Subject: Rotary plasma coating head for our robot cells

Dear design team,

We build treatment cells for makers of bonded metal housings. Each cell lays a thin adhesion film along a seam before gluing. We need a plasma coating head with a rotating jet, carried by a robot arm, and would buy 150 a year.

One pass must coat a track at least 35 mm wide with the tip 15 mm above the work. The jet must turn at more than 2,000 rpm, or the film shows stripes. The head bolts to an ISO 9409-1-50-4-M6 wrist and hangs tip down. The arm accelerates at up to 10 m/s², so keep the head under 7.5 kg and the jet's turning axis within 100 mm of the wrist face. The wrist centre must stay at least 200 mm above the work, clear of fixtures. Operators reset the height by hand, without tools, over at least 15 mm.

Our cabinet supplies 24 V and at most 77 W for turning and sensing, through a six-pole M23 connector. One size 6B rectangular connector brings 1 kW at 5 to 10 kV and 16 to 20 kHz, its earth return, 2.5 m³/h of air at 0.3 bar, and an optical fibre. Film vapour comes at 0.1 bar through a silicone hose of 22 mm outside and 16 mm bore. The cabinet must know that the jet turns and that the arc burns. Please leave a spare joint for an 8 mm gas tube at the front.

The cells are closed and run two shifts indoors. Wear parts should last three months and be changed with hand tools, the head still on the arm.

We aim at €7,000 a head. The maker is a small precision machine shop for robot tooling. It has two fitters, and part-specific moulds and dies may cost €5,000 in all.

Regards,
Purchasing, cell engineering

---

**A moving jet round a still arc**

The track width comes first. A plasma jet on 1 kW is about 5 mm wide, so a 35 mm track from fixed jets would take seven of them, 7 kW and 17.5 m³/h of air. One jet has to sweep. I put a 4 mm outlet 7 mm off the axis and lean it 35° outward. At 15 mm its centre runs at a radius of 7 + 15 × tan 35° = 17.5 mm. That is a 35 mm circle, and about 40 mm with the jet's own width.

High voltage, air and a view of the arc must all come down the middle. If the electrode turned too, each would need a rotary joint, one of them at 10 kV. So the core stands still and only the outer shell turns. A fixed support tube in 303 steel holds an alumina tube with the copper electrode inside, and a hub runs round the support tube on two 30 × 47 × 9 bearings. A stainless sleeve hangs from the hub and ends in an M20 × 1 nozzle.

A motor on the axis would need a bore of more than 30 mm, which the price won't carry. Gears beside the spindle would need grease close to a hot barrel. I take a 24 V, 60 W brushed motor 54 mm in front of the spindle and a 6 mm toothed belt of 5 mm pitch. With 26 teeth on the motor and 38 on the hub, 3,600 rpm becomes 2,463 rpm. The motor's 0.16 N·m becomes 0.23 N·m before belt losses, and I count on 0.22. The motor is rated at 3.2 A; at the 3 A that it is allowed, 0.22 × 3 / 3.2 = 0.21 N·m is left. Brush drag is about 0.03 N·m, and I estimate under 0.1 N·m with seal and bearings. The belt pulls 0.16 / 0.0207 = 8 N, so the narrow width is enough. The motor sits in a cup bored 1.5 mm off centre. Turning the cup tensions the belt, and a slit clamp in the housing locks it.

The wrist must stay high and the bearings cool, so the barrel is long. The lower bearing's centre is 163.5 mm above the tip, and the bearings are only 27 mm apart. A 20 N side push at the tip therefore puts 20 × 190.5 / 27 = 141 N on the lower bearing. The process makes no such push. The same lever turns 0.01 mm of looseness in the lower bearing into about 0.07 mm at the tip. The hub is ferritic 430, which grows with heat much as the bearing rings do, so the upper ring stays tight. The lower ring slides, and a wave spring preloads it.

**Arc, air and earth**

The arc must start where I choose. The electrode's cone stands 4 mm from the throat of an ignition ring pressed into the sleeve. The next way to earth, round the alumina's nose to the nut, is about 12 mm. Four slanted 2.4 mm holes spin the air: 694 cm³/s through 18.1 mm² gives 38 m/s. The tightest air passage is a 3.5 mm bore at 72 m/s. At the top, a PPSU cap keeps the live pin about 49 mm from earthed metal by the shortest way through air. A quartz rod looks through a small hole in the swirl piece at the arc and passes its light to the fibre.

The current returns through the spinning shell and must not cross the bearings. Two 6 mm copper-graphite brushes bear on the hub's neck, and a rounded carbon brush on a bronze leaf bears on the 76 mm flange. An M8 sensor reads two vanes on the hub from 2 mm away.

**Bringing vapour to a jet that moves**

Vapour fed through the spindle would need a rotating seal, and film would grow inside the nozzle. I let it out of a fixed ring round the nozzle instead. A 0.7 mm slot in the ring's underside leans 20° inward, so the vapour meets the jet about 6 mm below the tip wherever the jet stands. Four ports feed the ring. The hose enters a manifold that splits to two side lines, and each side line ends in a fork with two PFA tubes.

The ring stands 1 mm clear of the nozzle on a 5 mm stainless strut, 15 mm wide below and 38 mm at its root. With the narrow width all the way, its sideways stiffness is 3 × 193,000 × 156 / 134.5³ = 37 N/mm. With about 0.2 kg at the end that gives roughly 70 Hz, against 41 Hz for the spindle. Dowels at every joint from housing to ring set the gap, so the fitters have nothing to adjust. A 40 N knock still closes it, so the ring's liner is bronze, which won't gall on the steel nozzle.

**Hanging it on the wrist**

Slotted holes and screws would give height adjustment, but they need a tool and lose the alignment. A round column can twist. A 60° dovetail keeps the axis upright and is shallow: the jet axis lies 80 mm from the wrist face. Two hand levers press a brass gib on the slide. At 3 N·m each M6 stud gives about 3 / (0.2 × 0.006) = 2,500 N. With friction of only 0.05 on both flanks, the slide holds 500 N. The worst load is 6.2 × (9.8 + 10) = 123 N. Two stop screws carry the head at its lowest position even with the levers open, and a limit screw in a notch ends the travel after 20 mm.

Mass decides the metal here. Clamp body, slide plate and mounting plate hold about 360 cm³. In steel they would add 1.9 kg and take the head to 8.1 kg, so they are 6061 aluminium, as is the housing.

**Making 150 a year**

Most pieces are turned or milled, and flat ones are laser-cut. Manifold and forks have curved passages that can't be drilled, and moulds for them would use up the tooling money. They are powder-printed in PA12 and lacquered, with open ends for the powder to run out. The tip ring is investment cast in A356, because its lobes and lug would waste a large billet. Its wax die is the only mould or die I ask for. Motor, bearings, belt, sensor, seals, connectors, alumina and hoses are bought.

**Lines, building and service**

Both connectors sit on the top plate. High-voltage lead and fibre each have a turn of slack below it, so the connector can be lifted. The motor and sensor wires meet on a small board under the plate. The vapour hose is stretched over three barbs and clamped below them.

Support tube, hub and alumina go in first, then the motor in its cup, the electrode stack and the sleeve. Belt cover, top plate, cover, ring and vapour lines follow. The clamp goes on the wrist alone, and the finished head is lowered into it. The wrist screws lie behind the slide, so they can only be reached with the head out.

Side brushes unscrew from outside. The 25 mm nozzle comes out through the ring's 27 mm bore with a pin spanner. The electrode takes an 8 mm socket once ring and sleeve are off. A new belt needs vapour lines, cover, top plate, motor, ring, belt cover and brush holders out; it then enters through the 7 mm gap under the housing, and the hub stays on.

**Against the brief**

- Track: met, about 40 mm at 15 mm with the jet's own width, 35 mm between jet centres. Film evenness is to be tested.
- Speed: met, 2,463 rpm at rated motor speed, over the 2,000 asked.
- Mass: met by estimate, 6.2 kg of the 7.5 kg allowed.
- Axis to wrist face: met, 80 mm against 100 mm.
- Wrist above work: met, 268 mm with the head low and 248 mm with it raised; the least is 200 mm.
- Height by hand: met, 20 mm without tools, where 15 mm would do.
- 10 m/s²: met at the slide, 500 N against 123 N. The strut's vibration is to be tested.
- 24 V, 77 W: met only if the cabinet's motor controller limits the motor to 3 A. The brief names no such controller, so the cell engineers must confirm it before release. Without that limit the start misses the 77 W: rated losses of 24 × 3.2 − 60 = 17 W put the motor's resistance at 17 / 3.2² = 1.7 Ω at most, so it takes 24 / 1.7 = 14 A or more, or 14 × 24 = 336 W. With it, and the sensor's 0.02 A, the head draws at most 3.02 × 24 = 72.5 W; the run-up takes longer for it.
- Wrist, connectors and hose: met. Film vapour that escapes into the closed cell could catch fire at the jet, so a snap-grip clamp holds the hose below the barbs, and one holds each side tube at either end. The hose's pull-off force is to be tested. Clamps don't stop vapour that leaves the ring while the arc is out, so I ask the cell engineers for extraction and a vapour valve that shuts when the arc signal fails; neither is agreed yet.
- Ignition at 5 kV, air at 0.3 bar, vapour at 0.1 bar: to be tested. The 3.5 mm air bore is my first suspect. Its pressure loss must still be worked out, together with that of the 4 mm outlet, where the air is hot and fast. If 5 kV doesn't strike, the 4 mm arc gap must shrink.
- Rotation and arc signals: met by layout, to be tested live.
- Spare gas joint: met, a push-in union at the front right.
- Wear parts: changed with hand tools on the arm, met. Three months' life is to be tested. The leaf brush presses only lightly after 4 mm of wear, and its M3 insert meets the flange even sooner, after 8 − 4.2 = 3.8 mm. If three months wear off that much, it needs thicker carbon and a leaf with more spring travel.
- €7,000 and €5,000 of tooling: not costed. The brushed motor with belt, the printed ducts and the single wax die serve them. Parts, die and the two fitters' hours at about three heads a week have to be priced before release.

design.py (build123d, millimetres) builds the pieces and their assembly, and ends with product, the parts list, where each made piece names the folder of its shop programs. Its other words: bodies: what moves as one, the first standing still; joins: how the copies of a body hold; joints: a tree, each at 0 in the pose drawn; after: joints that move first; holds_by: the pair that keeps a setting, or hand, or load; stops: copies that meet at the end of a range; couples: gears, screws, belts and cables; cables: drawn only; order: each copy with the way it comes from, and how far; show: about six seconds of the product at work; stands: false if it is held, hung or bolted down; mounted: what a wall, door or bench holds; part_of: the larger machine; yearly: how many are made in a year; spec: the ratings, loads, sizes and flows of such a product; drives: what moves each axis; tools: tool points with their payload; tolerances: datums, sizes and fits that matter, by piece. Part 1 of 3:

FILE: design.py
"""Rotary plasma coating head with its wrist clamp. The spindle is the z axis; heights (_Z) count from the nozzle's tip."""
import math

from build123d import *


LEAD = 0.5  # lead-in chamfer
PITCH = {2.5: 0.45, 3: 0.5, 4: 0.7, 5: 0.8, 6: 1, 8: 1.25}
CLEAR = {2.5: 2.9, 3: 3.4, 4: 4.5, 5: 5.5, 6: 6.6, 8: 9}
HEAD_D = {2.5: 4.5, 3: 5.5, 4: 7, 5: 8.5, 6: 10, 8: 13}
SINK_D = {3: 6, 4: 8, 5: 10, 6: 11, 8: 15}
KEY = {2.5: 2, 3: 2.5, 4: 3, 5: 4, 6: 5, 8: 6}
FINE = 1  # pitch of the fine threads
DOWEL_SLACK, DOWEL_PLAY = 0.8, 0.02  # the slot for a second dowel is so much longer than wide, and so much wider than the dowel
SAFETY_WASHER = {3: (5.5, 3.2, 0.45), 4: (7, 4.3, 0.5)}  # serrated, and smaller than the button head over it: outside, bore, thickness

# Nozzle head, M20 x 1
NOZZLE_D, NOZZLE_H, NOZZLE_CHAMFER = 25, 21.2, 2.5
NOZZLE_THREAD, NOZZLE_TOP = 20, 30.2
FUNNEL_D, THROAT_D, THROAT_Z, FUNNEL_Z = 15, 6, 9, 15
OUTLET_D, OUTLET_R, OUTLET_TILT, OUTLET_L = 4, 7, 35, 12.5  # at a stand-off of 15 the 5 mm jet runs on a 35 mm circle: a 40 mm track
SPANNER_D, SPANNER_R, SPANNER_DEPTH = 3, 6.5, 3  # holes for a pin spanner

# Sleeve and hub
NOSE_D, BARREL_D, FLANGE_D = 36, 42, 76
TAPER_Z, STEP_Z, FLANGE_Z, FLANGE_TOP, FLANGE_FILLET = 32, 74, 143, 153, 6
NOSE_BORE, BARREL_BORE, UPPER_BORE, CHAMBER_Z = 29, 35, 37, 34
IGNITER_D, IGNITER_Z, IGNITER_H, IGNITER_THROAT = 36.5, 121, 10, 10  # the arc strikes over the 4 mm from the electrode's point to this throat
LOCK_D, LOCK_Z, LOCK_DEPTH = 4, 149, 8  # for a key that locks the spindle; a second hole opposite keeps the balance
SLEEVE_BOLT_R, SLEEVE_SINK, SLEEVE_TAP, GASKET_T = 32.5, 4.5, 8, 0.5
SLEEVE_BOLTS = [(SLEEVE_BOLT_R * math.cos(k * math.pi / 3), SLEEVE_BOLT_R * math.sin(k * math.pi / 3)) for k in range(6)]
HUB_Z, TRACK_TOP = FLANGE_TOP + GASKET_T, 168
NECK_D, TEETH_Z, HUB_TOP, LIP_D = 60, 190, 198, 39
HUB_RIM_D, HUB_RIM_T, HUB_RIM_FLARE = 63, 1, 0.3  # the flange under the belt stands over its back, and flares to lead it in
HUB_RIM_Z = TEETH_Z - HUB_RIM_FLARE - HUB_RIM_T
VANE_D, VANE_TOP, VANE_GAP = 54, 205, 32  # two vanes for the rotation sensor, with its free zone of 9 mm between them
JOURNAL_D, BEARING_D, BEARING_W, BEARING_LAND, LOWER_Z, UPPER_Z = 30, 47, 9, 2.5, 159, 186  # two bearings 61906, with C3 play for their tight seats and the warm tube
SEAT_FIT, SLIP_FIT = 0.02, 0.01  # the upper outer ring is tight in the hub, the lower one free; ferritic steel grows as they do
WAVE_H, WAVE_T, WAVE_BORE, SPACER_WALL = 1.5, 0.5, 40, 2
SPIGOT_R, SPIGOT_TOP = BEARING_D / 2 - 0.005, LOWER_Z - WAVE_H
SEAL_D, SEAL_W, SEAL_Z = 42, 4, 151  # lip seal 35 x 42 x 4

# Support tube and electrode stack
TUBE_Z, TUBE_BORE, TUBE_NOSE, TUBE_THREAD, PILOT_D = 140.5, 22.2, 26.5, 28, 34
RELIEF_D, RELIEF_Z = 28, (215, 238)  # between the pilot's two lands
TUBE_FLANGE_D, TUBE_FLANGE_T, TUBE_BOLT_R, TUBE_SINK = 50, 6, 21, 3.3
TUBE_BOLTS = [(a * TUBE_BOLT_R / math.sqrt(2), b * TUBE_BOLT_R / math.sqrt(2)) for a, b in ((1, 1), (-1, 1), (-1, -1), (1, -1))]
CAP_BOLTS = [(0, TUBE_BOLT_R), (0, -TUBE_BOLT_R)]
NUT_D, NUT_Z, NUT_LIP, NUT_THREAD_Z, NUT_TRACK_Z = 35, 138, 2, 150.5, 150
NUT_STEP_D, NUT_STEP_TOP, NUT_SCREW_Z, HOOK_D = 33, 146.5, 143, 4  # the holes for set screws and hook spanner lie on a step that the seal's lip clears
CERAMIC_D, CERAMIC_NOSE, CERAMIC_BORE, CERAMIC_Z, CERAMIC_TOP = 22, 20, 17, 134, 249
ELECTRODE_Z, ELECTRODE_D, ELECTRODE_AF, ELECTRODE_HEAD_H, ELECTRODE_TAP = 131, 4, 8, 10, 6.5  # with the sleeve off it unscrews with an 8 mm socket
SWIRL_Z, SWIRL_T, SWIRL_D, SWIRL_BORE, SWIRL_R, SWIRL_HOLE, SWIRL_TILT, SWIRL_HOLES = 158, 6.5, 16.8, 5, 6, 2.4, 30, 4
PIN_D, PIN_THREAD_L, PIN_Z, PIN_SEAT_Z, PIN_SHOULDER_Z, PIN_SPIGOT, PIN_TOP = 8, 6, 153, 160.2, 163, 5, 210
PIN_FLAT, KEY_PLAY, KEY_Z = 2.75, 0.05, 195  # one flat clocks the pin on the cap's lip, and the swirl piece on the pin
SWIRL_SLOT = (-PIN_D / 2 - KEY_PLAY, PIN_FLAT + KEY_PLAY)
CORE_D, CORE_DEPTH, TERMINAL_Z, FERRULE_T = 3, 15, 198, 1  # the screw presses the high-voltage lead's ferrule on the bore's far wall
CAP_Z, CAP_D, CAP_FLANGE_T, CAP_TOP, CAP_BORE, LEAD_BORE = 251, 34, 5, 279, 4.95, 6
STEM_D, STEM_Z = 9.2, 203
AIR_D, AIR_R, AIR_Z, AIR_SEAT, AIR_SPOT, AIR_INSERT_D, AIR_INSERT_L = 3.5, 6.5, 271, 15.5, 12, 7, 6
AIR_PLUG_L, AIR_PLUG_HEAD, AIR_PLUG_HEAD_H, AIR_PLUG_GLUE = 5.5, 5.5, 1.5, 0.1  # shuts the upper mouth of the air passage
ROD_D, ROD_L, ROD_HOLE, ROD_R, WINDOW_D = 2.5, 105, 2.6, 6.2, 1.5  # stands on the swirl piece and sees the arc through its window
ORING_BORE, ORING_CORD, ORING_GROOVE_D, ORING_GROOVE_W, ORING_Z = 21.5, 2, 25.2, 2.7, (244.5, 254.5)  # round the ceramic and the cap, squeezed 20 %

# Housing, its origin on the spindle at its underside
HOUSING_Z, SHOULDER_Z, DECK_Z, TOP_Z = 175, 242, 252, 322.7
HOUSING_W, BULGE_D, WAIST_R, MOTOR_Y = 66, 85, 11, -54
ROOM_Z, ROOM_R, ROOM_FRONT_R, CUP_D = 202, 35, 25, 48  # belt room and motor seat
RIM_ROOM_D = HUB_RIM_D + 8  # for a change the belt passes between the hub's flange and this wall
VANE_ROOM_D, SENSOR_Z = VANE_D + 3, VANE_TOP + 2
SLIT_Z, SLIT_H, SLIT_Y, SLIT_W = 220.5, 1.5, -50, 1
PINCH_Y, PINCH_Z, PINCH_SEAT, PINCH_SINK, PINCH_END, PINCH_EXIT = -81.5, 228.5, -12, 7.5, 13.5, 5.5
BRUSH_ANGLE, BRUSH_Z, BRUSH_SEAT, BRUSH_SPOT, BRUSH_THREAD = 18, 182.5, 42, 12.5, 10
HOLDER_R, HOLDER_HEAD, HOLDER_HEAD_H, HOLDER_SLOT, HOLDER_SLOT_DEPTH = 31, 12, 8, 1.5, 1.5
BRUSH_D, BRUSH_HOLE, BRUSH_L, BRUSH_NECK_L, SPRING_D, SPRING_WIRE, SPRING_L = 6, 6.1, 10, 2, 5, 0.3, 7.2
SHUNT_D, SHUNT_R, CONTACT_T, CRIMP_D, CRIMP_L = 0.9, 1.3, 0.3, 1.5, 1.5  # the braid carries the current to a contact disc, which the spring presses on the holder's floor
SENSOR_X, SENSOR_D, SENSOR_L, SENSOR_TAP, SENSOR_HOLE = 23.5, 8, 60, 15, 8.2  # screwed down on a vane and back two turns
SENSOR_SCREW_Z, SENSOR_SINK, SENSOR_NOTCH = 226, 7, 10
EARTH_AT = (-26, -27)  # masked when the housing is anodised, like its threads
DECK_TAP, BELT_COVER_TAP, MOUNT_TAP, PLATE_TAP, COVER_TAP, BOARD_TAP = 9, 8, 11.5, 9, 6, 6  # depths of threads
MOUNT_Y, MOUNT_FACE, MOUNT_Z, MOUNT_SINK = 30, 50, 204, 10
MOUNT_BOLTS = [(x, z) for x in (-22, 22) for z in (214, 244)]
M8_Z = (229.2, 279.2)  # the jet's mounting face: two M8 x 20
MOUNT_POCKET_X, MOUNT_POCKET_Z, MOUNT_POCKET, MOUNT_POCKET_DEPTH = 18, 278, (20, 42, 5.5), 16
PLATE_T, PLATE_SINK, PLATE_BOLTS = 10, 5.5, [(-26, 43), (26, 43)]
PLATE_Z = TOP_Z - PLATE_T
PLATE_PIN, PLATE_PIN_L, PLATE_PINS = 4, 10, [(-20, 34), (20, 34)]
SLIDE_PIN, SLIDE_PIN_L, SLIDE_PINS = 5, 12, [(0, 213), (0, 300)]  # x and z
COVER_T, COVER_PLAY = 1, 0.05
COVER_Y, COVER_LOW_Z, COVER_HIGH_Z = (-20, 35), (247, 254), 317.5  # the front screws lie behind the side tubes
COVER_SCREWS = [*zip(COVER_Y, COVER_LOW_Z), *[(y, COVER_HIGH_Z) for y in COVER_Y]]
BELT_COVER_T, BELT_COVER_R = 3, NECK_D / 2 + 1
BELT_COVER_Z = HOUSING_Z - BELT_COVER_T
BELT_COVER_BOLTS = [(29 * math.sin(math.radians(a)), MOTOR_Y - 29 * math.cos(math.radians(a))) for a in (-90, 0)]  # on the right the strut block's screws hold it

# Drive: HTD 270-5M belt
ECCENTRIC, CUP_Z, CUP_FLOOR, CUP_BORE, CUP_SINK, COLLAR_D, COLLAR_T, COLLAR_FLATS = 1.5, 203, 5, 40.5, 2, 53, 4, 50
MOTOR_D, MOTOR_L, MOTOR_PILOT, MOTOR_BOLT_R, SHAFT_D, SHAFT_L, SHAFT_FLAT = 40, 71, 15, 12.5, 6, 27, 2.5
MOTOR_Z = CUP_Z + CUP_FLOOR
MOTOR_BOLTS = [(MOTOR_BOLT_R, 0), (0, MOTOR_BOLT_R), (-MOTOR_BOLT_R, 0), (0, -MOTOR_BOLT_R)]
MOTOR_RPM, MOTOR_TAB, ARMATURE_D, ARMATURE_Z, ARMATURE_L = 3600, 13, 23, 11, 45
BELT_PITCH, BELT_BACK, BELT_LINE, BELT_TEETH, HUB_TEETH, PULLEY_TEETH = 5, 1.7, 0.57, 54, 38, 26
BELT_W = 6  # for a change it passes upright through the 7 mm between hub and housing
TOOTH_R, TOOTH_H, TOOTH_FILLET = 1.49, 2.06, 0.43  # HTD 5M belt tooth
GROOVE_R, GROOVE_DEPTH, GROOVE_FLARE, GROOVE_TIP = 1.6, 2.2, 6, 0.5  # HTD 5M pulley groove
HUB_TIP_R, PULLEY_TIP_R = (round(n * BELT_PITCH / math.tau - BELT_LINE, 2) for n in (HUB_TEETH, PULLEY_TEETH))
PULLEY_Z, BOSS_D, BOSS_H, RIM_Z, RIM_D, RIM_T = 180, 16, 9, 197.5, 44, 3
BELT_TURN = math.degrees(math.atan2(ECCENTRIC, -MOTOR_Y))
SPINDLE_TURN = BELT_TURN - 2 * 360 / HUB_TEETH

# Leaf brush in front of the flange
LEAF_ANGLE, LEAF_BEND, LEAF_RADIUS, LEAF_T, LEAF_W, LEAF_Z = 36, 15, 2, 0.5, 7, 154
LEAF_NOSE, LEAF_LONG, LEAF_SHORT, SHOE_L, SHOE_T, SHOE_TAP = 7, 26, 26, 12, 8, 4.2
BLOCK_L, BLOCK_FRONT, BLOCK_BACK, LEAF_SCREW_GAP, LEAF_TAP = 18, 7, 6, 12.4, 4.5
POST_D, POST_SPIGOT, POST_WASHER, POST_WASHER_T = 10, 8, 17, 1.5
LEAF_AT = Rot(0, 0, -LEAF_ANGLE) * Pos(0, -FLANGE_D / 2 - SHOE_T, 0)
BLOCK_AT = LEAF_AT * Pos(LEAF_LONG, -LEAF_RADIUS - LEAF_T) * Rot(0, 0, -LEAF_BEND) * Pos(LEAF_SHORT - BLOCK_L / 2, LEAF_RADIUS + LEAF_T + BLOCK_FRONT)
POST_AT = (round(BLOCK_AT.position.X, 2), round(BLOCK_AT.position.Y, 2))

# Strut, tip ring and union
STRUT_X, STRUT_T, STRUT_Y, STRUT_W, STRUT_Z, STRUT_TOP = 22, 5, -42.5, 15, 9, 165
STRUT_FRONT, STRUT_EARTH = -73, (-44, 141)  # it widens toward its root; the earth wire has a screw of its own
STAY_T, STAY_BACK, STAY_Z, STAY_FOOT_Z, STAY_SINK = 8, -36, 151, 165.5, 3  # the block, behind the union
STAY_X = STRUT_X + STRUT_T
STAY_PIN, STAY_PIN_L, STAY_PIN_DEPTH, CROSS_PIN, CROSS_PIN_L = 2, 12, 4, 3, 10  # dowels at each joint from housing to ring centre it on the nozzle, with nothing to set
STAY_SCREWS, STAY_PINS = [(30, -50.5), (30, -57)], [(30, -46), (26.3, -66.3)]  # x and y, into the housing's wall, the pins 1.5 d or more from both its faces
STRUT_SCREWS, STRUT_PINS, LUG_PINS = [(-44.5, 158), (-63, 158)], [(-39, 154.5), (-69.5, 160)], [(-47, 21), (-38, 12)]  # y and z
STAY_PIN_HOLE, CROSS_PIN_DEPTH = STAY_PIN_L - STAY_PIN_DEPTH - BELT_COVER_T + LEAD, CROSS_PIN_L - STRUT_T + LEAD
RING_Z, RING_WAIST_Z, RING_TOP, RING_FOOT_D, RING_D, RING_TOP_D = 1.5, 18.5, 27, 31, 54, 36
LINER_BORE, LINER_D, LINER_HEAD_D, LINER_SEAT_Z, LINER_TOP = 27, 29, 32.5, 21, 25  # walls off the channel, and stands 1 mm clear of the nozzle
LINER_FIT = 0.08  # its head stays tight in the warm aluminium ring
SLOT_W, SLOT_LEAN = 0.7, 20  # the channel's only outlet leans toward the jet
CHANNEL_D, CHANNEL_Z, CHANNEL_H = 35, 10, 9
PORT_R, PORT_Z, PORT_TILT, PORT_ANGLES = 24, 21.2, 40, (45, 135, 225, 315)
PORT_THREAD, PORT_SPOT, PORT_TAP, PORT_DEPTH = 10, 20, 7.5, 9.5
LOBE_R, LOBE_D, LOBE_Z = 21, 20, 7
LUG_X, LUG_TOP, LUG_SCREW_Z, LUG_ROOT_Y, LUG_FILLET = 6.5, 24, 16.5, -14, 0.8
FITTING_L, FITTING_GRIP = 19.5, 14
UNION_AT, UNION_D, UNION_EAR = (30, -88), 16, 12

# Duct work
LINE_X, LINE_Y, PIPE_D, PIPE_WALL, BEAD = 50, -39, 19, 2, 0.4
LEG_Z, KNEE_Z, ELBOW_X, ELBOW_Z, CROWN_Z, PIPE_BEND = 303, 331, 37.5, 378, 408, 14
INLET_D, HOSE_Z, HOSE_D, HOSE_BORE = 18.5, 418, 22, 16
INLET_TOP, INLET_BORE, SPIGOT_D, BARB_D, BARB_L, BARBS = 446, 13, 17.5, 18.8, 6, 3  # stretch the hose by 9 and 17 %
BAR_W, BAR_T, BAR_FRONT, BAR_BACK, BAR_TOP, BAR_SLANT, BAR_NOTCH = 105, 5, -61, -37, 346, 4, (28, -52)
BAR_BOLTS = [(-20.5, -53), (20.5, -53)]
SIDE_D, SIDE_BORE, SIDE_TOP, FORK_Z, FORK_SPIGOT, CLAMP_BITE = 23, 18, 318.5, 170, 49.5, 0.3
UPPER_CLAMP_Z, INLET_CLAMP_Z = 309, 418.7  # behind the manifold's beads and barbs
FORK_D, FORK_WALL, FORK_DOME, FORK_POD, FORK_SEAT, FORK_LEAN = 27, 2.5, 56, 48, 11, 13
BRANCH_D, BRANCH_START = 22, 46  # the fork's way to the rear leg runs well below the spinning flange
CARTRIDGE_D, CARTRIDGE_GLUE, CARTRIDGE_IN, CARTRIDGE_OUT = 12, 0.3, 7, 8
TIP_TUBE_D, TIP_TUBE_BORE = 8, 6
# Hose, motor cable and conduit run on to the cabinet; only their first 0.2 m is drawn
HOSE_WAY = [(9, 474), (23, 512), (50, 551), (85, 584), (128, 615)]
CABLE_WAY = [(-3.5, 455), (-11, 494), (-26, 542), (-49.5, 585), (-75, 620)]
CABLE_LABEL_Z, CABLE_LABEL_H = 424, 14

# Connectors and board
M23_Y, M23_FLANGE, M23_FLANGE_T, M23_HOLE, M23_THREAD, M23_PLUG_Z, M23_TOP, CABLE_D, CABLE_GRIP = -66, 25, 2.5, 20, 23, 338, 408, 15, 30
M23_BOLTS = [(x, y) for x in (-9.9, 9.9) for y in (-9.9, 9.9)]
PAD_T = 1  # rubber under both sockets
HV_Y, HV_W, HV_L, HV_FLANGE_L, HV_FLANGE_T, HV_WINDOW = 6, 43, 57, 80, 4, (35, 48, 4.5)  # size 6B
HV_BOLTS = [(x, y) for x in (-16, 16) for y in (-35, 35)]
HV_SEAL_Z, HOOD_Z, HOOD_TOP, LATCH_Y, LATCH_PIVOT_Z, LATCH_PIN_Z = 346, 350, 422, 14, 339, 364
INSERT_Z, INSERT_H, HV_SQUEEZE = 330, 34, 0.7
CONDUIT_D, CONDUIT_Z, CONDUIT_STRAIGHT, CONDUIT_R, CONDUIT_ANGLE, CONDUIT_RIB = 28.5, 452, 20, 260, 38, 4
GLAND_THREAD, GLAND_WASHER, GLAND_WASHER_T = 32, 41, 1.5
BOARD_L, BOARD_W, BOARD_T, BOARD_HOLE, BOARD_Y, BOARD_RECESS, BOARD_RECESS_DEPTH = 56, 26, 1.6, 3.2, -34, (38, 24, 4.5), 3
BOARD_BOLTS = [(-23.5, -8), (23.5, 8)]
BOARD_PLUGS = {"J1": (-6.5, -5.5), "J2": (11.5, -5.5), "J3": (10.5, 6)}  # from the socket, to the motor, to the sensor
LABEL_T, LABEL_SIDE, LABEL_H, LABEL_Z, LABEL_ANGLE = 0.2, 48, 44, 243, 41.5

# Wrist clamp
SLIDE_T, SLIDE_Z, SLIDE_TOP, EAR_Z, EAR_X, EAR_TIP, STOP_X, SLIDE_SINK = 6, 204, 316, 298, 47, 5, 40, 8.5
TAIL_X, TAIL_W, TAIL_H, TAIL_ANGLE, TAIL_PLAY, GIB_T = 24, 60, 11.5, 60, 0.04, 5
TAIL_SLOPE = 1 / math.tan(math.radians(TAIL_ANGLE))
ENTRY_L, ENTRY_ANGLE, ENTRY_CHAMFER = 6, 20, 2  # lead-ins of tail, slot and gib
KEEPER_Z, KEEPER_SPOT, KEEPER_SINK, KEEPER_GAP = 259, 7.5, 2, 0.6  # a screw on a wave washer keeps the gib, and draws it back when the levers open
CLAMP_W, CLAMP_T, CLAMP_Z, CLAMP_H, CLAMP_SLOT, CLAMP_CORNER = 100, 24, 211, 85, 12, 4
CLAMP_Y = MOUNT_FACE + SLIDE_T + TAIL_PLAY
LEVER_X, LEVER_Y, LEVER_Z, STUD_L, DOG_D = 62, 6, (287, 230.5), 32, 4.5
TRAVEL, LIMIT_Y, LIMIT_Z, LIMIT_X, LIMIT_NOTCH = 20, 8, 259, -22.5, 6  # a screw in a notch keeps the slide in its clamp
WRIST_PCD, WRIST_SPIGOT, WRIST_SPIGOT_H, WRIST_PIN, WRIST_PIN_DEPTH, WRIST_SINK = 50, 31.5, 4, 6, 7, 6.5  # ISO 9409-1-50-4-M6
WRIST_BOLTS = [(a * WRIST_PCD / math.sqrt(8), CLAMP_H / 2 + b * WRIST_PCD / math.sqrt(8)) for a, b in ((1, 1), (-1, 1), (-1, -1), (1, -1))]

# Turned outlines from the bottom up: (radius, height), with a third number for an arc to that point
NOZZLE_OUT = [(NOZZLE_D / 2 - NOZZLE_CHAMFER, 0), (NOZZLE_D / 2, NOZZLE_CHAMFER), (NOZZLE_D / 2, NOZZLE_H), (NOZZLE_THREAD / 2 - 0.8, NOZZLE_H), (NOZZLE_THREAD / 2 - 0.8, NOZZLE_H + 2),
              (NOZZLE_THREAD / 2, NOZZLE_H + 2), (NOZZLE_THREAD / 2, NOZZLE_TOP - 0.8), (NOZZLE_THREAD / 2 - 0.8, NOZZLE_TOP)]
NOZZLE_IN = [(0, 0), (0, THROAT_Z), (THROAT_D / 2, THROAT_Z + 1.1), (THROAT_D / 2, FUNNEL_Z), (FUNNEL_D / 2, NOZZLE_TOP)]
SLEEVE_OUT = [(NOZZLE_D / 2 + 0.25, NOZZLE_H), (NOSE_D / 2, TAPER_Z), (NOSE_D / 2, STEP_Z), (BARREL_D / 2, STEP_Z + 3), (BARREL_D / 2, FLANGE_Z - FLANGE_FILLET),
              (BARREL_D / 2 + FLANGE_FILLET, FLANGE_Z, FLANGE_FILLET), (FLANGE_D / 2 - LEAD, FLANGE_Z), (FLANGE_D / 2, FLANGE_Z + LEAD), (FLANGE_D / 2, FLANGE_TOP),
              (SPIGOT_R, FLANGE_TOP), (SPIGOT_R, SPIGOT_TOP - LEAD), (SPIGOT_R - LEAD, SPIGOT_TOP)]
SLEEVE_IN = [(NOZZLE_THREAD / 2, NOZZLE_H), (NOZZLE_THREAD / 2, CHAMBER_Z), (NOSE_BORE / 2, CHAMBER_Z + 2.7), (NOSE_BORE / 2, STEP_Z + 3), (BARREL_BORE / 2, STEP_Z + 11),
             (BARREL_BORE / 2, IGNITER_Z), (IGNITER_D / 2, IGNITER_Z), (IGNITER_D / 2, IGNITER_Z + IGNITER_H - 2), (UPPER_BORE / 2, IGNITER_Z + IGNITER_H),
             (UPPER_BORE / 2, SEAL_Z), (SEAL_D / 2, SEAL_Z), (SEAL_D / 2, SPIGOT_TOP - LEAD), (SEAL_D / 2 + LEAD, SPIGOT_TOP)]
IGNITER_TOP = IGNITER_Z + IGNITER_H
IGNITER_OUT = [(IGNITER_D / 2 - 0.3, IGNITER_Z), (IGNITER_D / 2 + 0.025, IGNITER_Z + 1), (IGNITER_D / 2 + 0.025, IGNITER_TOP)]
IGNITER_IN = [(BARREL_BORE / 2 - LEAD, IGNITER_Z), (IGNITER_THROAT / 2, IGNITER_TOP - 1), (IGNITER_THROAT / 2, IGNITER_TOP)]
HUB_OUT = [(FLANGE_D / 2, HUB_Z), (FLANGE_D / 2, TRACK_TOP - 2), (FLANGE_D / 2 - 2, TRACK_TOP), (NECK_D / 2, TRACK_TOP), (NECK_D / 2, HUB_RIM_Z - (HUB_RIM_D - NECK_D) / 2),
           (HUB_RIM_D / 2, HUB_RIM_Z), (HUB_RIM_D / 2, HUB_RIM_Z + HUB_RIM_T), (NECK_D / 2, TEETH_Z), (HUB_TIP_R, TEETH_Z),
           (HUB_TIP_R, HUB_TOP), (VANE_D / 2, HUB_TOP), (VANE_D / 2, VANE_TOP - LEAD), (VANE_D / 2 - LEAD, VANE_TOP)]
HUB_IN = [(BEARING_D / 2 + LEAD, HUB_Z), ((BEARING_D + SLIP_FIT) / 2, HUB_Z + LEAD), ((BEARING_D + SLIP_FIT) / 2, UPPER_Z - 1), ((BEARING_D - SEAT_FIT) / 2, UPPER_Z),
          ((BEARING_D - SEAT_FIT) / 2, UPPER_Z + BEARING_W), (LIP_D / 2, UPPER_Z + BEARING_W), (LIP_D / 2, VANE_TOP)]
TUBE_TOP = DECK_Z + TUBE_FLANGE_T
TUBE_OUT = [(TUBE_NOSE / 2 - LEAD, TUBE_Z), (TUBE_NOSE / 2, TUBE_Z + LEAD), (TUBE_NOSE / 2, NUT_THREAD_Z - 0.75), (TUBE_THREAD / 2, NUT_THREAD_Z), (TUBE_THREAD / 2, LOWER_Z - 1.5),
            (TUBE_NOSE / 2, LOWER_Z - 1.5), (TUBE_NOSE / 2, LOWER_Z + LEAD), (JOURNAL_D / 2 - LEAD, LOWER_Z + LEAD), (JOURNAL_D / 2, LOWER_Z + 2 * LEAD), (JOURNAL_D / 2, UPPER_Z + BEARING_W),
            (PILOT_D / 2 - 0.015 - LEAD, UPPER_Z + BEARING_W), (PILOT_D / 2 - 0.015, UPPER_Z + BEARING_W + LEAD), (PILOT_D / 2 - 0.015, DECK_Z), (TUBE_FLANGE_D / 2, DECK_Z),
            (TUBE_FLANGE_D / 2, TUBE_TOP - LEAD), (TUBE_FLANGE_D / 2 - LEAD, TUBE_TOP)]
TUBE_IN = [(TUBE_BORE / 2 + LEAD, TUBE_Z), (TUBE_BORE / 2, TUBE_Z + LEAD), (TUBE_BORE / 2, TUBE_TOP - 1), (TUBE_BORE / 2 + LEAD, TUBE_TOP)]
SPACER_Z = LOWER_Z + BEARING_W
INNER_SPACER_OUT = [(JOURNAL_D / 2 + 0.1 + SPACER_WALL, SPACER_Z), (JOURNAL_D / 2 + 0.1 + SPACER_WALL, UPPER_Z)]
INNER_SPACER_IN = [(JOURNAL_D / 2 + 0.1, SPACER_Z), (JOURNAL_D / 2 + 0.1, UPPER_Z - 0.3), (JOURNAL_D / 2 + 0.4, UPPER_Z)]
NUT_OUT = [(NUT_STEP_D / 2 - LEAD, NUT_Z), (NUT_STEP_D / 2, NUT_Z + LEAD), (NUT_STEP_D / 2, NUT_STEP_TOP), (NUT_D / 2, NUT_TRACK_Z), (NUT_D / 2, LOWER_Z - 0.3), (NUT_D / 2 - 0.3, LOWER_Z)]
NUT_IN = [(CERAMIC_NOSE / 2 + 0.15, NUT_Z), (CERAMIC_NOSE / 2 + 0.15, NUT_Z + NUT_LIP), ((TUBE_THREAD - FINE) / 2, NUT_Z + NUT_LIP), ((TUBE_THREAD - FINE) / 2, NUT_THREAD_Z - 4.5),
          (TUBE_THREAD / 2 + 0.2, NUT_THREAD_Z - 4.5), (TUBE_THREAD / 2 + 0.2, NUT_THREAD_Z - 2), (TUBE_THREAD / 2, NUT_THREAD_Z - 2), (TUBE_THREAD / 2, LOWER_Z)]
ELECTRODE_OUT = [(0.5, ELECTRODE_Z), (ELECTRODE_D / 2, ELECTRODE_Z + 3), (ELECTRODE_D / 2, SWIRL_Z - ELECTRODE_HEAD_H - 3), (ELECTRODE_AF / 2 - 0.5, SWIRL_Z - ELECTRODE_HEAD_H - 1.5),
                 (ELECTRODE_AF / 2 + 1, SWIRL_Z - ELECTRODE_HEAD_H + 1), (ELECTRODE_AF / 2 + 1, SWIRL_Z)]
SWIRL_OUT = [(SWIRL_D / 2, SWIRL_Z), (SWIRL_D / 2, SWIRL_Z + SWIRL_T - 0.3), (SWIRL_D / 2 - 0.3, SWIRL_Z + SWIRL_T)]
PIN_OUT = [(1.5, PIN_Z), (2, PIN_Z + LEAD), (2, PIN_SEAT_Z), (SWIRL_BORE / 2 - 0.3, PIN_SEAT_Z), (SWIRL_BORE / 2 - 0.02, PIN_SEAT_Z + 0.3), (SWIRL_BORE / 2 - 0.02, PIN_SHOULDER_Z),
           (PIN_D / 2, PIN_SHOULDER_Z), (PIN_D / 2, STEM_Z), (PIN_SPIGOT / 2, STEM_Z), (PIN_SPIGOT / 2, PIN_TOP - LEAD), (PIN_SPIGOT / 2 - LEAD, PIN_TOP)]
CAP_OUT = [(STEM_D / 2, KEY_Z), (STEM_D / 2, CAP_Z), (CERAMIC_D / 2 - LEAD, CAP_Z), (CERAMIC_D / 2 + 0.05, CAP_Z + 1.5), (CERAMIC_D / 2 + 0.05, TUBE_TOP),
           (TUBE_FLANGE_D / 2, TUBE_TOP), (TUBE_FLANGE_D / 2, TUBE_TOP + CAP_FLANGE_T), (CAP_D / 2, TUBE_TOP + CAP_FLANGE_T), (CAP_D / 2, CAP_TOP - 1), (CAP_D / 2 - 1, CAP_TOP)]
CAP_IN = [(CAP_BORE / 2, KEY_Z), (CAP_BORE / 2, PIN_TOP), (LEAD_BORE / 2, PIN_TOP), (LEAD_BORE / 2, CAP_TOP)]
AIR_PLUG_Z, AIR_PLUG_R = CAP_TOP - AIR_PLUG_L, (AIR_D - AIR_PLUG_GLUE) / 2
AIR_PLUG_OUT = [(AIR_PLUG_R - LEAD, AIR_PLUG_Z), (AIR_PLUG_R, AIR_PLUG_Z + LEAD), (AIR_PLUG_R, CAP_TOP), (AIR_PLUG_HEAD / 2, CAP_TOP), (AIR_PLUG_HEAD / 2, CAP_TOP + AIR_PLUG_HEAD_H)]
ROD_Z = SWIRL_Z + SWIRL_T
CUP_TOP = DECK_Z + COLLAR_T
CUP_OUT = [(CUP_D / 2 - 0.015 - LEAD, CUP_Z), (CUP_D / 2 - 0.015, CUP_Z + LEAD), (CUP_D / 2 - 0.015, DECK_Z), (COLLAR_D / 2, DECK_Z), (COLLAR_D / 2, CUP_TOP - LEAD), (COLLAR_D / 2 - LEAD, CUP_TOP)]
PULLEY_OUT = [(BOSS_D / 2 - LEAD, PULLEY_Z), (BOSS_D / 2, PULLEY_Z + LEAD), (BOSS_D / 2, PULLEY_Z + BOSS_H), (PULLEY_TIP_R - LEAD, PULLEY_Z + BOSS_H), (PULLEY_TIP_R, PULLEY_Z + BOSS_H + LEAD),
              (PULLEY_TIP_R, RIM_Z), (RIM_D / 2, RIM_Z), (RIM_D / 2, RIM_Z + RIM_T)]
PULLEY_IN = [(SHAFT_D / 2, PULLEY_Z), (SHAFT_D / 2, RIM_Z + RIM_T - LEAD), (SHAFT_D / 2 + LEAD, RIM_Z + RIM_T)]
SLOT_Z = RING_Z + round(SLOT_W / math.tan(math.radians(SLOT_LEAN)), 1)
RING_IN = [(LINER_D / 2, RING_Z), (LINER_D / 2 + SLOT_W, SLOT_Z), (LINER_D / 2 + SLOT_W, CHANNEL_Z), (CHANNEL_D / 2, CHANNEL_Z), (CHANNEL_D / 2, CHANNEL_Z + CHANNEL_H),
           (LINER_D / 2 + SLOT_W, CHANNEL_Z + CHANNEL_H), (LINER_D / 2 + SLOT_W, LINER_SEAT_Z), (LINER_HEAD_D / 2, LINER_SEAT_Z), (LINER_HEAD_D / 2, RING_TOP - 1), (LINER_HEAD_D / 2 + LEAD, RING_TOP)]
LINER_OUT = [(LINER_D / 2 - SLOT_W, RING_Z), (LINER_D / 2, SLOT_Z), (LINER_D / 2, LINER_SEAT_Z), (LINER_HEAD_D / 2 - 0.2, LINER_SEAT_Z), ((LINER_HEAD_D + LINER_FIT) / 2, LINER_SEAT_Z + LEAD),
             ((LINER_HEAD_D + LINER_FIT) / 2, LINER_TOP)]
LINER_IN = [(LINER_BORE / 2, RING_Z), (LINER_BORE / 2, LINER_SEAT_Z - LEAD), (LINER_HEAD_D / 2 - LEAD, LINER_TOP)]
BARB_Z = [INLET_TOP - k * BARB_L for k in range(BARBS, 0, -1)]
INLET_OUT = [(INLET_D / 2, CROWN_Z - 4), (INLET_D / 2, HOSE_Z), (SPIGOT_D / 2, HOSE_Z), *[(d / 2, z) for z in BARB_Z for d in (SPIGOT_D, BARB_D)], (HOSE_BORE / 2, INLET_TOP)]
HOLDER_L = BRUSH_SEAT - HOLDER_R
HOLDER_BORE = NECK_D / 2 + BRUSH_L + SPRING_L + CONTACT_T - HOLDER_R
HOLDER_OUT = [(BRUSH_THREAD / 2 - 0.7, 0), (BRUSH_THREAD / 2, 0.7), (BRUSH_THREAD / 2, HOLDER_L - 2), (BRUSH_THREAD / 2 - 0.7, HOLDER_L - 2), (BRUSH_THREAD / 2 - 0.7, HOLDER_L), (HOLDER_HEAD / 2, HOLDER_L),
              (HOLDER_HEAD / 2, HOLDER_L + HOLDER_HEAD_H - 1), (HOLDER_HEAD / 2 - 1, HOLDER_L + HOLDER_HEAD_H)]
POST_Z = LEAF_Z + 0.3
POST_OUT = [(POST_SPIGOT / 2 - 0.33, POST_Z), (POST_SPIGOT / 2 - 0.03, POST_Z + 0.3), (POST_SPIGOT / 2 - 0.03, LEAF_Z + LEAF_W), (POST_D / 2, LEAF_Z + LEAF_W), (POST_D / 2, BELT_COVER_Z)]

ON = (Align.CENTER, Align.CENTER, Align.MIN)
UNDER = (Align.CENTER, Align.CENTER, Align.MAX)


def half_section(outside, inside=None, base=None):
    """The face between two turned outlines, its lowest edge (or the height `base`) at z = 0."""
    base = outside[0][1] if base is None else base
    inside = inside or [(0, outside[0][1]), (0, outside[-1][1])]
    corners = outside + inside[::-1]
    with BuildSketch(Plane.XZ) as face:
        with BuildLine():
            for a, b in zip(corners, corners[1:] + corners[:1]):
                ends = (a[0], a[1] - base), (b[0], b[1] - base)
                RadiusArc(*ends, b[2]) if len(b) > 2 else Line(*ends)
        make_face()
    return face.sketch


def facing(way, *points):
    """Places on a face that looks along `way`."""
    return Locations(*[Location(Plane(p, z_dir=way)) for p in points])


def drill(d, depth):
    Cylinder(d / 2, depth, align=UNDER, mode=Mode.SUBTRACT)


def drilled_depth(size, depth):
    return depth + 2 * PITCH[size]


def tap(size, depth):
    """A blind thread with its core hole."""
    drill(size, depth)
    drill(size - PITCH[size], drilled_depth(size, depth))


def ream(d, depth):
    """A blind dowel hole with its core hole."""
    drill(d, depth)
    drill(d - 0.2, depth + 1)


def dowel_slot(d, pins, base=0):
    """Round the second of two dowels, in line with the first: it clocks the piece whatever their distance comes to."""
    (u0, v0), (u1, v1) = pins
    with BuildSketch() as slot:
        with Locations((u1, v1 - base)):
            SlotCenterToCenter(DOWEL_SLACK, d + DOWEL_PLAY, math.degrees(math.atan2(v1 - v0, u1 - u0)))
    return slot.sketch


def counterbore(size, sink, depth):
    drill(SINK_D[size], sink)
    drill(CLEAR[size], depth)


def lead_in(d):
    Cone(d / 2, d / 2 + LEAD, LEAD, align=UNDER, mode=Mode.SUBTRACT)


def groove_flank(tip_r, cutter_r=0):
    """Where the right flank of a groove toward +y leaves the round floor, meets the tip's radius and runs out; or the way of a cutter's centre along it."""
    floor = Vector(0, tip_r - GROOVE_DEPTH + GROOVE_R)
    across, outward = (v.rotate(Axis.Z, -GROOVE_FLARE) for v in (Vector(1, 0), Vector(0, 1)))
    start = floor + across * (GROOVE_R + GROOVE_TIP)
    tip = start + outward * (math.sqrt((tip_r - GROOVE_TIP) ** 2 - start.dot(across) ** 2) - start.dot(outward))
    return floor + across * (GROOVE_R - cutter_r), tip - across * (GROOVE_TIP + cutter_r), tip.normalized() * (tip_r + cutter_r)


def grooves(tip_r, count):
    """The tooth gaps of an HTD 5M pulley, the first toward +y."""
    low, high, tip = groove_flank(tip_r)
    with BuildSketch() as gap:
        with BuildLine():
            RadiusArc((0, tip_r - GROOVE_DEPTH), low, -GROOVE_R)
            Line(low, high)
            RadiusArc(high, tip, GROOVE_TIP)
            Polyline(tip, (tip.X, tip_r + 1), (0, tip_r + 1))
            mirror(about=Plane.YZ)
        make_face()
    with BuildSketch() as gaps:
        with PolarLocations(0, count):
            add(gap.sketch)
    return gaps.sketch


def nose_outline(r, back):
    """Round about the motor, with straight flanks as far as y = back."""
    with BuildSketch() as outline:
        with BuildLine():
            Polyline((-r, MOTOR_Y), (-r, back), (r, back), (r, MOTOR_Y))
            ThreePointArc((r, MOTOR_Y), (0, MOTOR_Y - r), (-r, MOTOR_Y))
        make_face()
    return outline.sketch


def housing_outline():
    with BuildSketch() as outline:
        add(nose_outline(HOUSING_W / 2, 0))
        Circle(BULGE_D / 2)
        fillet([v for v in outline.vertices() if abs(abs(v.X) - HOUSING_W / 2) < 0.01 and MOTOR_Y + 1 < v.Y < 0], WAIST_R)
    return outline.sketch


def belt_loop(big, small, span):
    """The outline round a circle on the origin and a smaller one `span` toward -y."""
    lean = math.asin((big - small) / span)
    c, s = math.cos(lean), math.sin(lean)
    with BuildSketch() as loop:
        with BuildLine():
            ThreePointArc((big * c, -big * s), (0, big), (-big * c, -big * s))
            Line((-big * c, -big * s), (-small * c, -span - small * s))
            ThreePointArc((-small * c, -span - small * s), (0, -span - small), (small * c, -span - small * s))
            Line((small * c, -span - small * s), (big * c, -big * s))
        make_face()
    return loop.sketch


def radial(angle, r, z):
    """A place whose z axis points away from the spindle."""
    return Rot(0, 0, angle) * Pos(r, 0, z) * Rot(0, 90, 0)


BRUSH_ANGLES = (-BRUSH_ANGLE, 180 + BRUSH_ANGLE)
OUTLET_AT = Pos(OUTLET_R, 0, 0) * Rot(0, 180 - OUTLET_TILT, 0)
SWIRL_JETS = [Rot(0, 0, (k + 0.5) * 360 / SWIRL_HOLES) * Pos(SWIRL_R, 0, SWIRL_T / 2) * Rot(SWIRL_TILT, 0, 0) for k in range(SWIRL_HOLES)]
PORTS = [Rot(0, 0, a) * Pos(PORT_R, 0, PORT_Z) * Rot(0, PORT_TILT, 0) for a in PORT_ANGLES]
FORK_OUTLETS = [Pos(0, y, -FORK_DOME) * Rot(0, 180 + FORK_LEAN, 0) * Pos(0, 0, FORK_SEAT) for y in (0, -2 * LINE_Y)]


# The spindle

def make_nozzle_head():
    with BuildPart() as nozzle:
        revolve(half_section(NOZZLE_OUT, NOZZLE_IN), Axis.Z)
        with Locations(OUTLET_AT):
            Hole(OUTLET_D / 2, OUTLET_L)
        with facing((0, 0, -1), (0, SPANNER_R, 0), (0, -SPANNER_R, 0)):
            drill(SPANNER_D, SPANNER_DEPTH)
    return nozzle.part


def make_sleeve():
    with BuildPart() as sleeve:
        revolve(half_section(SLEEVE_OUT, SLEEVE_IN), Axis.Z)
        with facing((0, 0, -1), *[(x, y, FLANGE_Z - NOZZLE_H) for x, y in SLEEVE_BOLTS]):
            counterbore(4, SLEEVE_SINK, FLANGE_TOP - FLANGE_Z)
        with Locations(*[radial(a, FLANGE_D / 2, LOCK_Z - NOZZLE_H) for a in (-90, 90)]):
            drill(LOCK_D, LOCK_DEPTH)
    return sleeve.part


def make_ignition_ring():
    """The air blows the arc off its throat, down its cone and on to the nozzle."""
    with BuildPart() as ring:
        revolve(half_section(IGNITER_OUT, IGNITER_IN), Axis.Z)
    return ring.part


def gasket_outline():
    with BuildSketch() as outline:
        Circle(FLANGE_D / 2 - 0.25)
        Circle(BEARING_D / 2 + 0.5, mode=Mode.SUBTRACT)
        with Locations(*SLEEVE_BOLTS):
            Circle(CLEAR[4] / 2, mode=Mode.SUBTRACT)
    return outline.sketch


def make_sleeve_gasket():
    with BuildPart() as gasket:
        extrude(gasket_outline(), GASKET_T)
    return gasket.part


def make_hub():
    with BuildPart() as hub:
        revolve(half_section(HUB_OUT, HUB_IN), Axis.Z)
        extrude(Pos(0, 0, TEETH_Z - HUB_Z) * grooves(HUB_TIP_R, HUB_TEETH), HUB_TOP - TEETH_Z, mode=Mode.SUBTRACT)
        with Locations((0, 0, HUB_TOP - HUB_Z)):
            Box(VANE_GAP, NECK_D, VANE_TOP - HUB_TOP, align=ON, mode=Mode.SUBTRACT)
        with facing((0, 0, -1), *[(x, y, 0) for x, y in SLEEVE_BOLTS]):
            tap(4, SLEEVE_TAP)
    return hub.part


def make_bearing_inner_ring():
    with BuildPart() as ring:
        Cylinder(JOURNAL_D / 2 + BEARING_LAND, BEARING_W, align=ON)
        Hole(JOURNAL_D / 2)
        chamfer(ring.edges().filter_by(GeomType.CIRCLE).group_by(SortBy.RADIUS)[0], 0.3)
    return ring.part


def make_bearing_outer_ring():
    """With the balls and both shields"""
    r, land, bore, width = BEARING_D / 2, BEARING_D / 2 - BEARING_LAND, JOURNAL_D / 2 + BEARING_LAND + 0.05, BEARING_W
    with BuildPart() as ring:
        revolve(half_section([(r - 0.3, 0), (r, 0.3), (r, width - 0.3), (r - 0.3, width)], [(land, 0), (land, 0.4), (bore, 0.4), (bore, width - 0.4), (land, width - 0.4), (land, width)]), Axis.Z)
    return ring.part


def make_ring(outer_d, inner_d, height):
    with BuildPart() as ring:
        Cylinder(outer_d / 2, height, align=ON)
        Hole(inner_d / 2)
    return ring.part


def make_wave_spring():
    """At its fitted height."""
    outer, inner, crests = BEARING_D - 0.5, WAVE_BORE, 5
    wave = [(outer * (k / (crests - 1) - 0.5), (k % 2) * (WAVE_H - WAVE_T)) for k in range(crests)]
    with BuildPart() as spring:
        with BuildSketch(Plane.XZ):
            with BuildLine():
                edges = [Spline(*[(x, z + rise) for x, z in wave], tangents=[(1, 0)] * crests) for rise in (0, WAVE_T)]
                for end in (0, 1):
                    Line(edges[0] @ end, edges[1] @ end)
            make_face()
        extrude(amount=outer, both=True)
        Cylinder(outer / 2 - 0.01, 4 * WAVE_H, mode=Mode.INTERSECT)
        Cylinder(inner / 2, 4 * WAVE_H, mode=Mode.SUBTRACT)
    return spring.part


def make_lip_seal():
    r, lip = SEAL_D / 2 + 0.12, NUT_D / 2 - 0.15
    with BuildPart() as seal:
        revolve(half_section([(r - 0.3, 0), (r, 0.3), (r, SEAL_W)], [(r - 1.2, 0), (r - 1.2, 2.8), (lip + 1.3, 2.8), (lip + 0.6, 0.8), (lip, 0.8), (lip, 1.4), (lip + 0.8, SEAL_W)]), Axis.Z)
    return seal.part


# The fixed core

def make_support_tube():
    with BuildPart() as tube:
        revolve(half_section(TUBE_OUT, TUBE_IN), Axis.Z)
        revolve(half_section([(PILOT_D / 2, z) for z in RELIEF_Z], [(RELIEF_D / 2, z) for z in RELIEF_Z], TUBE_Z), Axis.Z, mode=Mode.SUBTRACT)
        with Locations(*[(0, 0, z - TUBE_Z) for z in ORING_Z]):
            Cylinder(ORING_GROOVE_D / 2, ORING_GROOVE_W, mode=Mode.SUBTRACT)
        top = TUBE_TOP - TUBE_Z
        with Locations(*[(x, y, top) for x, y in TUBE_BOLTS]):
            counterbore(3, TUBE_SINK, TUBE_FLANGE_T)
        with Locations(*[(x, y, top) for x, y in CAP_BOLTS]):
            drill(3, TUBE_FLANGE_T)
        with Locations((SENSOR_X, 0, top)):
            drill(SENSOR_NOTCH, TUBE_FLANGE_T)
    return tube.part


def make_inner_spacer():
    with BuildPart() as spacer:
        revolve(half_section(INNER_SPACER_OUT, INNER_SPACER_IN), Axis.Z)
    return spacer.part


def make_insert_nut():
    with BuildPart() as nut:
        revolve(half_section(NUT_OUT, NUT_IN), Axis.Z)
        with Locations(*[radial(a, NUT_STEP_D / 2, NUT_SCREW_Z - NUT_Z) for a in (0, 180)]):
            drill(3, 5)
        with Locations(*[radial(a, NUT_STEP_D / 2, NUT_SCREW_Z - NUT_Z) for a in (-90, 90)]):
            drill(HOOK_D, 5)
    return nut.part


def make_ceramic_tube():
    shoulder = NUT_Z + NUT_LIP
    with BuildPart() as tube:
        revolve(half_section([(CERAMIC_NOSE / 2, CERAMIC_Z), (CERAMIC_NOSE / 2, shoulder), (CERAMIC_D / 2, shoulder), (CERAMIC_D / 2, CERAMIC_TOP - 1.5), (CERAMIC_D / 2 - LEAD, CERAMIC_TOP)],
                             [(CERAMIC_BORE / 2, CERAMIC_Z), (CERAMIC_BORE / 2, CERAMIC_TOP)]), Axis.Z)
    return tube.part


def make_electrode():
    with BuildPart() as electrode:
        with BuildSketch():
            RegularPolygon(ELECTRODE_AF / 2, 6, major_radius=False)
        extrude(amount=SWIRL_Z - ELECTRODE_Z)
        revolve(half_section(ELECTRODE_OUT), Axis.Z, mode=Mode.INTERSECT)
        with Locations((0, 0, SWIRL_Z - ELECTRODE_Z)):
            tap(4, ELECTRODE_TAP)
    return electrode.part


def make_swirl_piece():
    """Its slot takes the pin's flat; the electrode clamps it to the pin's shoulder."""
    with BuildPart() as swirl:
        revolve(half_section(SWIRL_OUT), Axis.Z)
        Hole(SWIRL_BORE / 2)
        with Locations((SWIRL_SLOT[0], 0, PIN_SHOULDER_Z - SWIRL_Z)):
            Box(SWIRL_SLOT[1] - SWIRL_SLOT[0], SWIRL_D, SWIRL_T, align=(Align.MIN, Align.CENTER, Align.MIN), mode=Mode.SUBTRACT)
        with Locations(*SWIRL_JETS):
            Hole(SWIRL_HOLE / 2, SWIRL_T)
        with Locations((ROD_R, 0, 0)):
            Hole(WINDOW_D / 2)
    return swirl.part


def make_connecting_pin():
    """Its spigot is knurled, and pressed into the cap's stem up to the shoulder."""
    with BuildPart() as pin:
        revolve(half_section(PIN_OUT), Axis.Z)
        with Locations((PIN_FLAT, 0, 0)):
            Box(PIN_D, PIN_D, PIN_TOP - PIN_Z, align=(Align.MIN, Align.CENTER, Align.MIN), mode=Mode.SUBTRACT)
        with Locations((0, 0, PIN_TOP - PIN_Z)):
            drill(CORE_D, CORE_DEPTH)
        with Locations(radial(180, PIN_D / 2, TERMINAL_Z - PIN_Z)):
            drill(2.5, PIN_D / 2)
    return pin.part

def make_insulator_cap():
    with BuildPart() as cap:
        revolve(half_section(CAP_OUT, CAP_IN, CAP_Z), Axis.Z)
        with Locations((PIN_FLAT + KEY_PLAY, 0, STEM_Z - CAP_Z)):
            Box(STEM_D, STEM_D, STEM_Z - KEY_Z, align=(Align.MAX, Align.CENTER, Align.MAX), mode=Mode.SUBTRACT)
        flange = TUBE_TOP + CAP_FLANGE_T - CAP_Z
        with Locations(*[(x, y, flange) for x, y in CAP_BOLTS]):
            drill(CLEAR[3], CAP_FLANGE_T)
        with Locations((SENSOR_X, 0, flange)):
            drill(SENSOR_NOTCH, CAP_FLANGE_T)
        with Locations((ROD_R, 0, 0)):
            Hole(ROD_HOLE / 2)
        with Locations((-AIR_R, 0, CAP_TOP - CAP_Z)):
            drill(AIR_D, CAP_TOP - CAP_Z)
        with Locations(radial(180, CAP_D / 2, AIR_Z - CAP_Z)):
            drill(AIR_SPOT, CAP_D / 2 - AIR_SEAT)
        with Locations(radial(180, AIR_SEAT, AIR_Z - CAP_Z)):
            drill(AIR_INSERT_D, AIR_INSERT_L)
            drill(AIR_D, AIR_SEAT - AIR_R)
    return cap.part


def make_air_plug():
    """Of the cap's own plastic, as it stands beside the high-voltage lead."""
    with BuildPart() as plug:
        revolve(half_section(AIR_PLUG_OUT), Axis.Z)
    return plug.part


def make_quartz_rod():
    with BuildPart() as rod:
        Cylinder(ROD_D / 2, ROD_L, align=ON)
    return rod.part


def make_o_ring():
    with BuildPart() as ring:
        Torus((ORING_BORE + ORING_CORD) / 2, ORING_CORD / 2)
    return ring.part


def make_air_elbow():
    """Thread toward -z, mouth toward -x."""
    with BuildPart() as elbow:
        Cylinder(3, 4, align=UNDER)
        with BuildSketch():
            RegularPolygon(5, 6, major_radius=False)
        extrude(amount=2.5)
        Cylinder(4, 9, align=ON)
        with facing((-1, 0, 0), (5, 0, 8)):
            Cylinder(5, 20, align=ON)
        with facing((-1, 0, 0), (-15, 0, 8)):
            drill(6, 12)
            drill(4, 17)
        with Locations((0, 0, 8)):
            drill(AIR_D, 12)
    return elbow.part


# The housing

def make_housing():
    def at(z):
        return z - HOUSING_Z

    top = at(DECK_Z)
    with BuildPart() as housing:
        extrude(housing_outline(), at(SHOULDER_Z))
        extrude(housing_outline() & nose_outline(HOUSING_W / 2, MOUNT_FACE), top)
        with Locations((0, MOUNT_Y, at(MOUNT_Z))):
            Box(BULGE_D, BULGE_D, top, align=(Align.CENTER, Align.MIN, Align.MIN), mode=Mode.SUBTRACT)
        extrude(belt_loop(ROOM_R, ROOM_FRONT_R, -MOTOR_Y), at(ROOM_Z), mode=Mode.SUBTRACT)
        Cylinder(RIM_ROOM_D / 2, at(ROOM_Z), align=ON, mode=Mode.SUBTRACT)
        Cylinder(VANE_ROOM_D / 2, at(SENSOR_Z), align=ON, mode=Mode.SUBTRACT)
        for y, d in ((0, PILOT_D), (MOTOR_Y, CUP_D)):
            with Locations((0, y, top)):
                drill(d, top)
                lead_in(d)
        # the pinch clamp of the eccentric cup
        with Locations((0, SLIT_Y, at(SLIT_Z))):
            Box(BULGE_D, BULGE_D, SLIT_H, align=(Align.CENTER, Align.MAX, Align.MIN), mode=Mode.SUBTRACT)
        with Locations((0, MOTOR_Y, at(SLIT_Z))):
            Box(SLIT_W, BULGE_D, top, align=(Align.CENTER, Align.MAX, Align.MIN), mode=Mode.SUBTRACT)
        with facing((-1, 0, 0), (-HOUSING_W / 2, PINCH_Y, at(PINCH_Z))):
            drill(PINCH_SINK, HOUSING_W / 2 + PINCH_SEAT)
            drill(CLEAR[4], HOUSING_W / 2)
            drill(4, HOUSING_W)
        with facing((1, 0, 0), (HOUSING_W / 2, PINCH_Y, at(PINCH_Z))):
            drill(PINCH_EXIT, HOUSING_W / 2 - PINCH_END)
        for angle in BRUSH_ANGLES:
            with Locations(radial(angle, BRUSH_SEAT, at(BRUSH_Z))):
                Cylinder(BRUSH_SPOT / 2, 5, align=ON, mode=Mode.SUBTRACT)
                drill(BRUSH_THREAD, 12)
        with Locations((SENSOR_X, 0, top)):
            drill(SENSOR_HOLE, DECK_Z - SENSOR_Z - SENSOR_TAP)
            drill(SENSOR_D, top)
        with Locations(radial(0, BULGE_D / 2, at(SENSOR_SCREW_Z))):
            drill(CLEAR[4], SENSOR_SINK)
            drill(4, BULGE_D / 2 - SENSOR_X)
        with Locations(*[(x, y, top) for x, y in TUBE_BOLTS]):
            tap(3, DECK_TAP)
        with Locations((*EARTH_AT, top)):
            tap(4, DECK_TAP)
        with facing((0, 0, -1), *[(x, y, 0) for x, y in BELT_COVER_BOLTS + STAY_SCREWS]):
            tap(3, BELT_COVER_TAP)
        with facing((0, 0, -1), *[(x, y, 0) for x, y in STAY_PINS]):
            ream(STAY_PIN, STAY_PIN_HOLE)
        with facing((0, 1, 0), *[(x, MOUNT_Y, at(z)) for x, z in MOUNT_BOLTS]):
            tap(5, MOUNT_TAP)
        for side in (-1, 1):
            with facing((side, 0, 0), (side * HOUSING_W / 2, COVER_Y[0], at(COVER_LOW_Z[0]))):
                tap(3, COVER_TAP)
    return housing.part


def make_mounting_plate():
    thick, high = MOUNT_FACE - MOUNT_Y, PLATE_Z - MOUNT_Z
    with BuildPart() as plate:
        Box(HOUSING_W, thick, high, align=(Align.CENTER, Align.MIN, Align.MIN))
        with facing((0, 1, 0), *[(x, thick, z - MOUNT_Z) for x, z in MOUNT_BOLTS]):
            counterbore(5, MOUNT_SINK, thick)
        with facing((0, 1, 0), *[(0, thick, z - MOUNT_Z) for z in M8_Z]):
            drill(8, thick)
        with BuildSketch(Plane.XZ):
            with Locations(*[(side * MOUNT_POCKET_X, MOUNT_POCKET_Z - MOUNT_Z) for side in (-1, 1)]):
                RectangleRounded(*MOUNT_POCKET)
        extrude(amount=-MOUNT_POCKET_DEPTH, mode=Mode.SUBTRACT)
        with Locations(*[(x, y - MOUNT_Y, high) for x, y in PLATE_BOLTS]):
            tap(5, PLATE_TAP)
        with Locations(*[(x, y - MOUNT_Y, high) for x, y in PLATE_PINS]):
            ream(PLATE_PIN, PLATE_PIN_L / 2)
        with facing((0, 1, 0), *[(x, thick, z - MOUNT_Z) for x, z in SLIDE_PINS]):
            ream(SLIDE_PIN, SLIDE_PIN_L / 2)
        for side in (-1, 1):
            with facing((side, 0, 0), (side * HOUSING_W / 2, COVER_Y[1] - MOUNT_Y, COVER_LOW_Z[1] - MOUNT_Z)):
                tap(3, COVER_TAP)
    return plate.part


def make_connector_plate():
    with BuildPart() as plate:
        extrude(nose_outline(HOUSING_W / 2, MOUNT_FACE), PLATE_T)
        with BuildSketch():
            with Locations((0, HV_Y)):
                RectangleRounded(*HV_WINDOW)
        extrude(amount=PLATE_T, mode=Mode.SUBTRACT)
        with BuildSketch():
            with Locations((0, BOARD_Y)):
                RectangleRounded(*BOARD_RECESS)
        extrude(amount=BOARD_RECESS_DEPTH, mode=Mode.SUBTRACT)
        with Locations((0, M23_Y, PLATE_T)):
            drill(M23_HOLE, PLATE_T)
            lead_in(M23_HOLE)
        with Locations(*[(x, M23_Y + y, PLATE_T) for x, y in M23_BOLTS]):
            drill(2.5, PLATE_T)
        with Locations(*[(x, HV_Y + y, PLATE_T) for x, y in HV_BOLTS], *[(x, y, PLATE_T) for x, y in BAR_BOLTS]):
            drill(4, PLATE_T)
        with Locations(*[(x, y, PLATE_T) for x, y in PLATE_BOLTS]):
            counterbore(5, PLATE_SINK, PLATE_T)
        with facing((0, 0, -1), *[(x, BOARD_Y - y, 0) for x, y in BOARD_BOLTS]):
            tap(3, BOARD_TAP)
        with facing((0, 0, -1), (*PLATE_PINS[0], 0)):
            ream(PLATE_PIN, PLATE_PIN_L / 2 + LEAD)
        extrude(dowel_slot(PLATE_PIN, PLATE_PINS), PLATE_PIN_L / 2 + LEAD, mode=Mode.SUBTRACT)
        for side in (-1, 1):
            with facing((side, 0, 0), *[(side * HOUSING_W / 2, y, COVER_HIGH_Z - PLATE_Z) for y in COVER_Y]):
                tap(3, COVER_TAP)
    return plate.part


COVER_R = HOUSING_W / 2 + COVER_PLAY + COVER_T


def make_cover():
    with BuildPart() as cover:
        extrude(nose_outline(COVER_R, MOUNT_FACE) - nose_outline(COVER_R - COVER_T, MOUNT_FACE + 1), TOP_Z - SHOULDER_Z)
        with facing((1, 0, 0), *[(COVER_R, y, z - SHOULDER_Z) for y, z in COVER_SCREWS]):
            drill(CLEAR[3], 2 * COVER_R)
    return cover.part


def belt_cover_outline():
    with BuildSketch() as outline:
        add(housing_outline())
        Rectangle(2 * BULGE_D, BULGE_D, align=(Align.CENTER, Align.MIN), mode=Mode.SUBTRACT)
        Circle(BELT_COVER_R, mode=Mode.SUBTRACT)
        with BuildSketch():
            SlotCenterPoint(((UNION_AT[0] + 10) / 2, (UNION_AT[1] + MOTOR_Y - 12) / 2), UNION_AT, 2 * UNION_EAR)
        with Locations((STRUT_X, STRUT_FRONT - UNION_EAR)):  # over the strut block
            Rectangle(STRUT_T + STAY_T, STAY_BACK - STRUT_FRONT + UNION_EAR, align=Align.MIN)
        with Locations(UNION_AT):
            Circle(UNION_D / 2 + 0.15, mode=Mode.SUBTRACT)
        with Locations(*BELT_COVER_BOLTS, STAY_SCREWS[1], STAY_PINS[1]):
            Circle(CLEAR[3] / 2, mode=Mode.SUBTRACT)
        SlotCenterPoint((Vector(STAY_SCREWS[0]) + Vector(STAY_PINS[0])) / 2, STAY_PINS[0], CLEAR[3], mode=Mode.SUBTRACT)  # the rear dowel and screw share one slot
        with Locations(POST_AT):
            Circle(CLEAR[4] / 2, mode=Mode.SUBTRACT)
    return outline.sketch
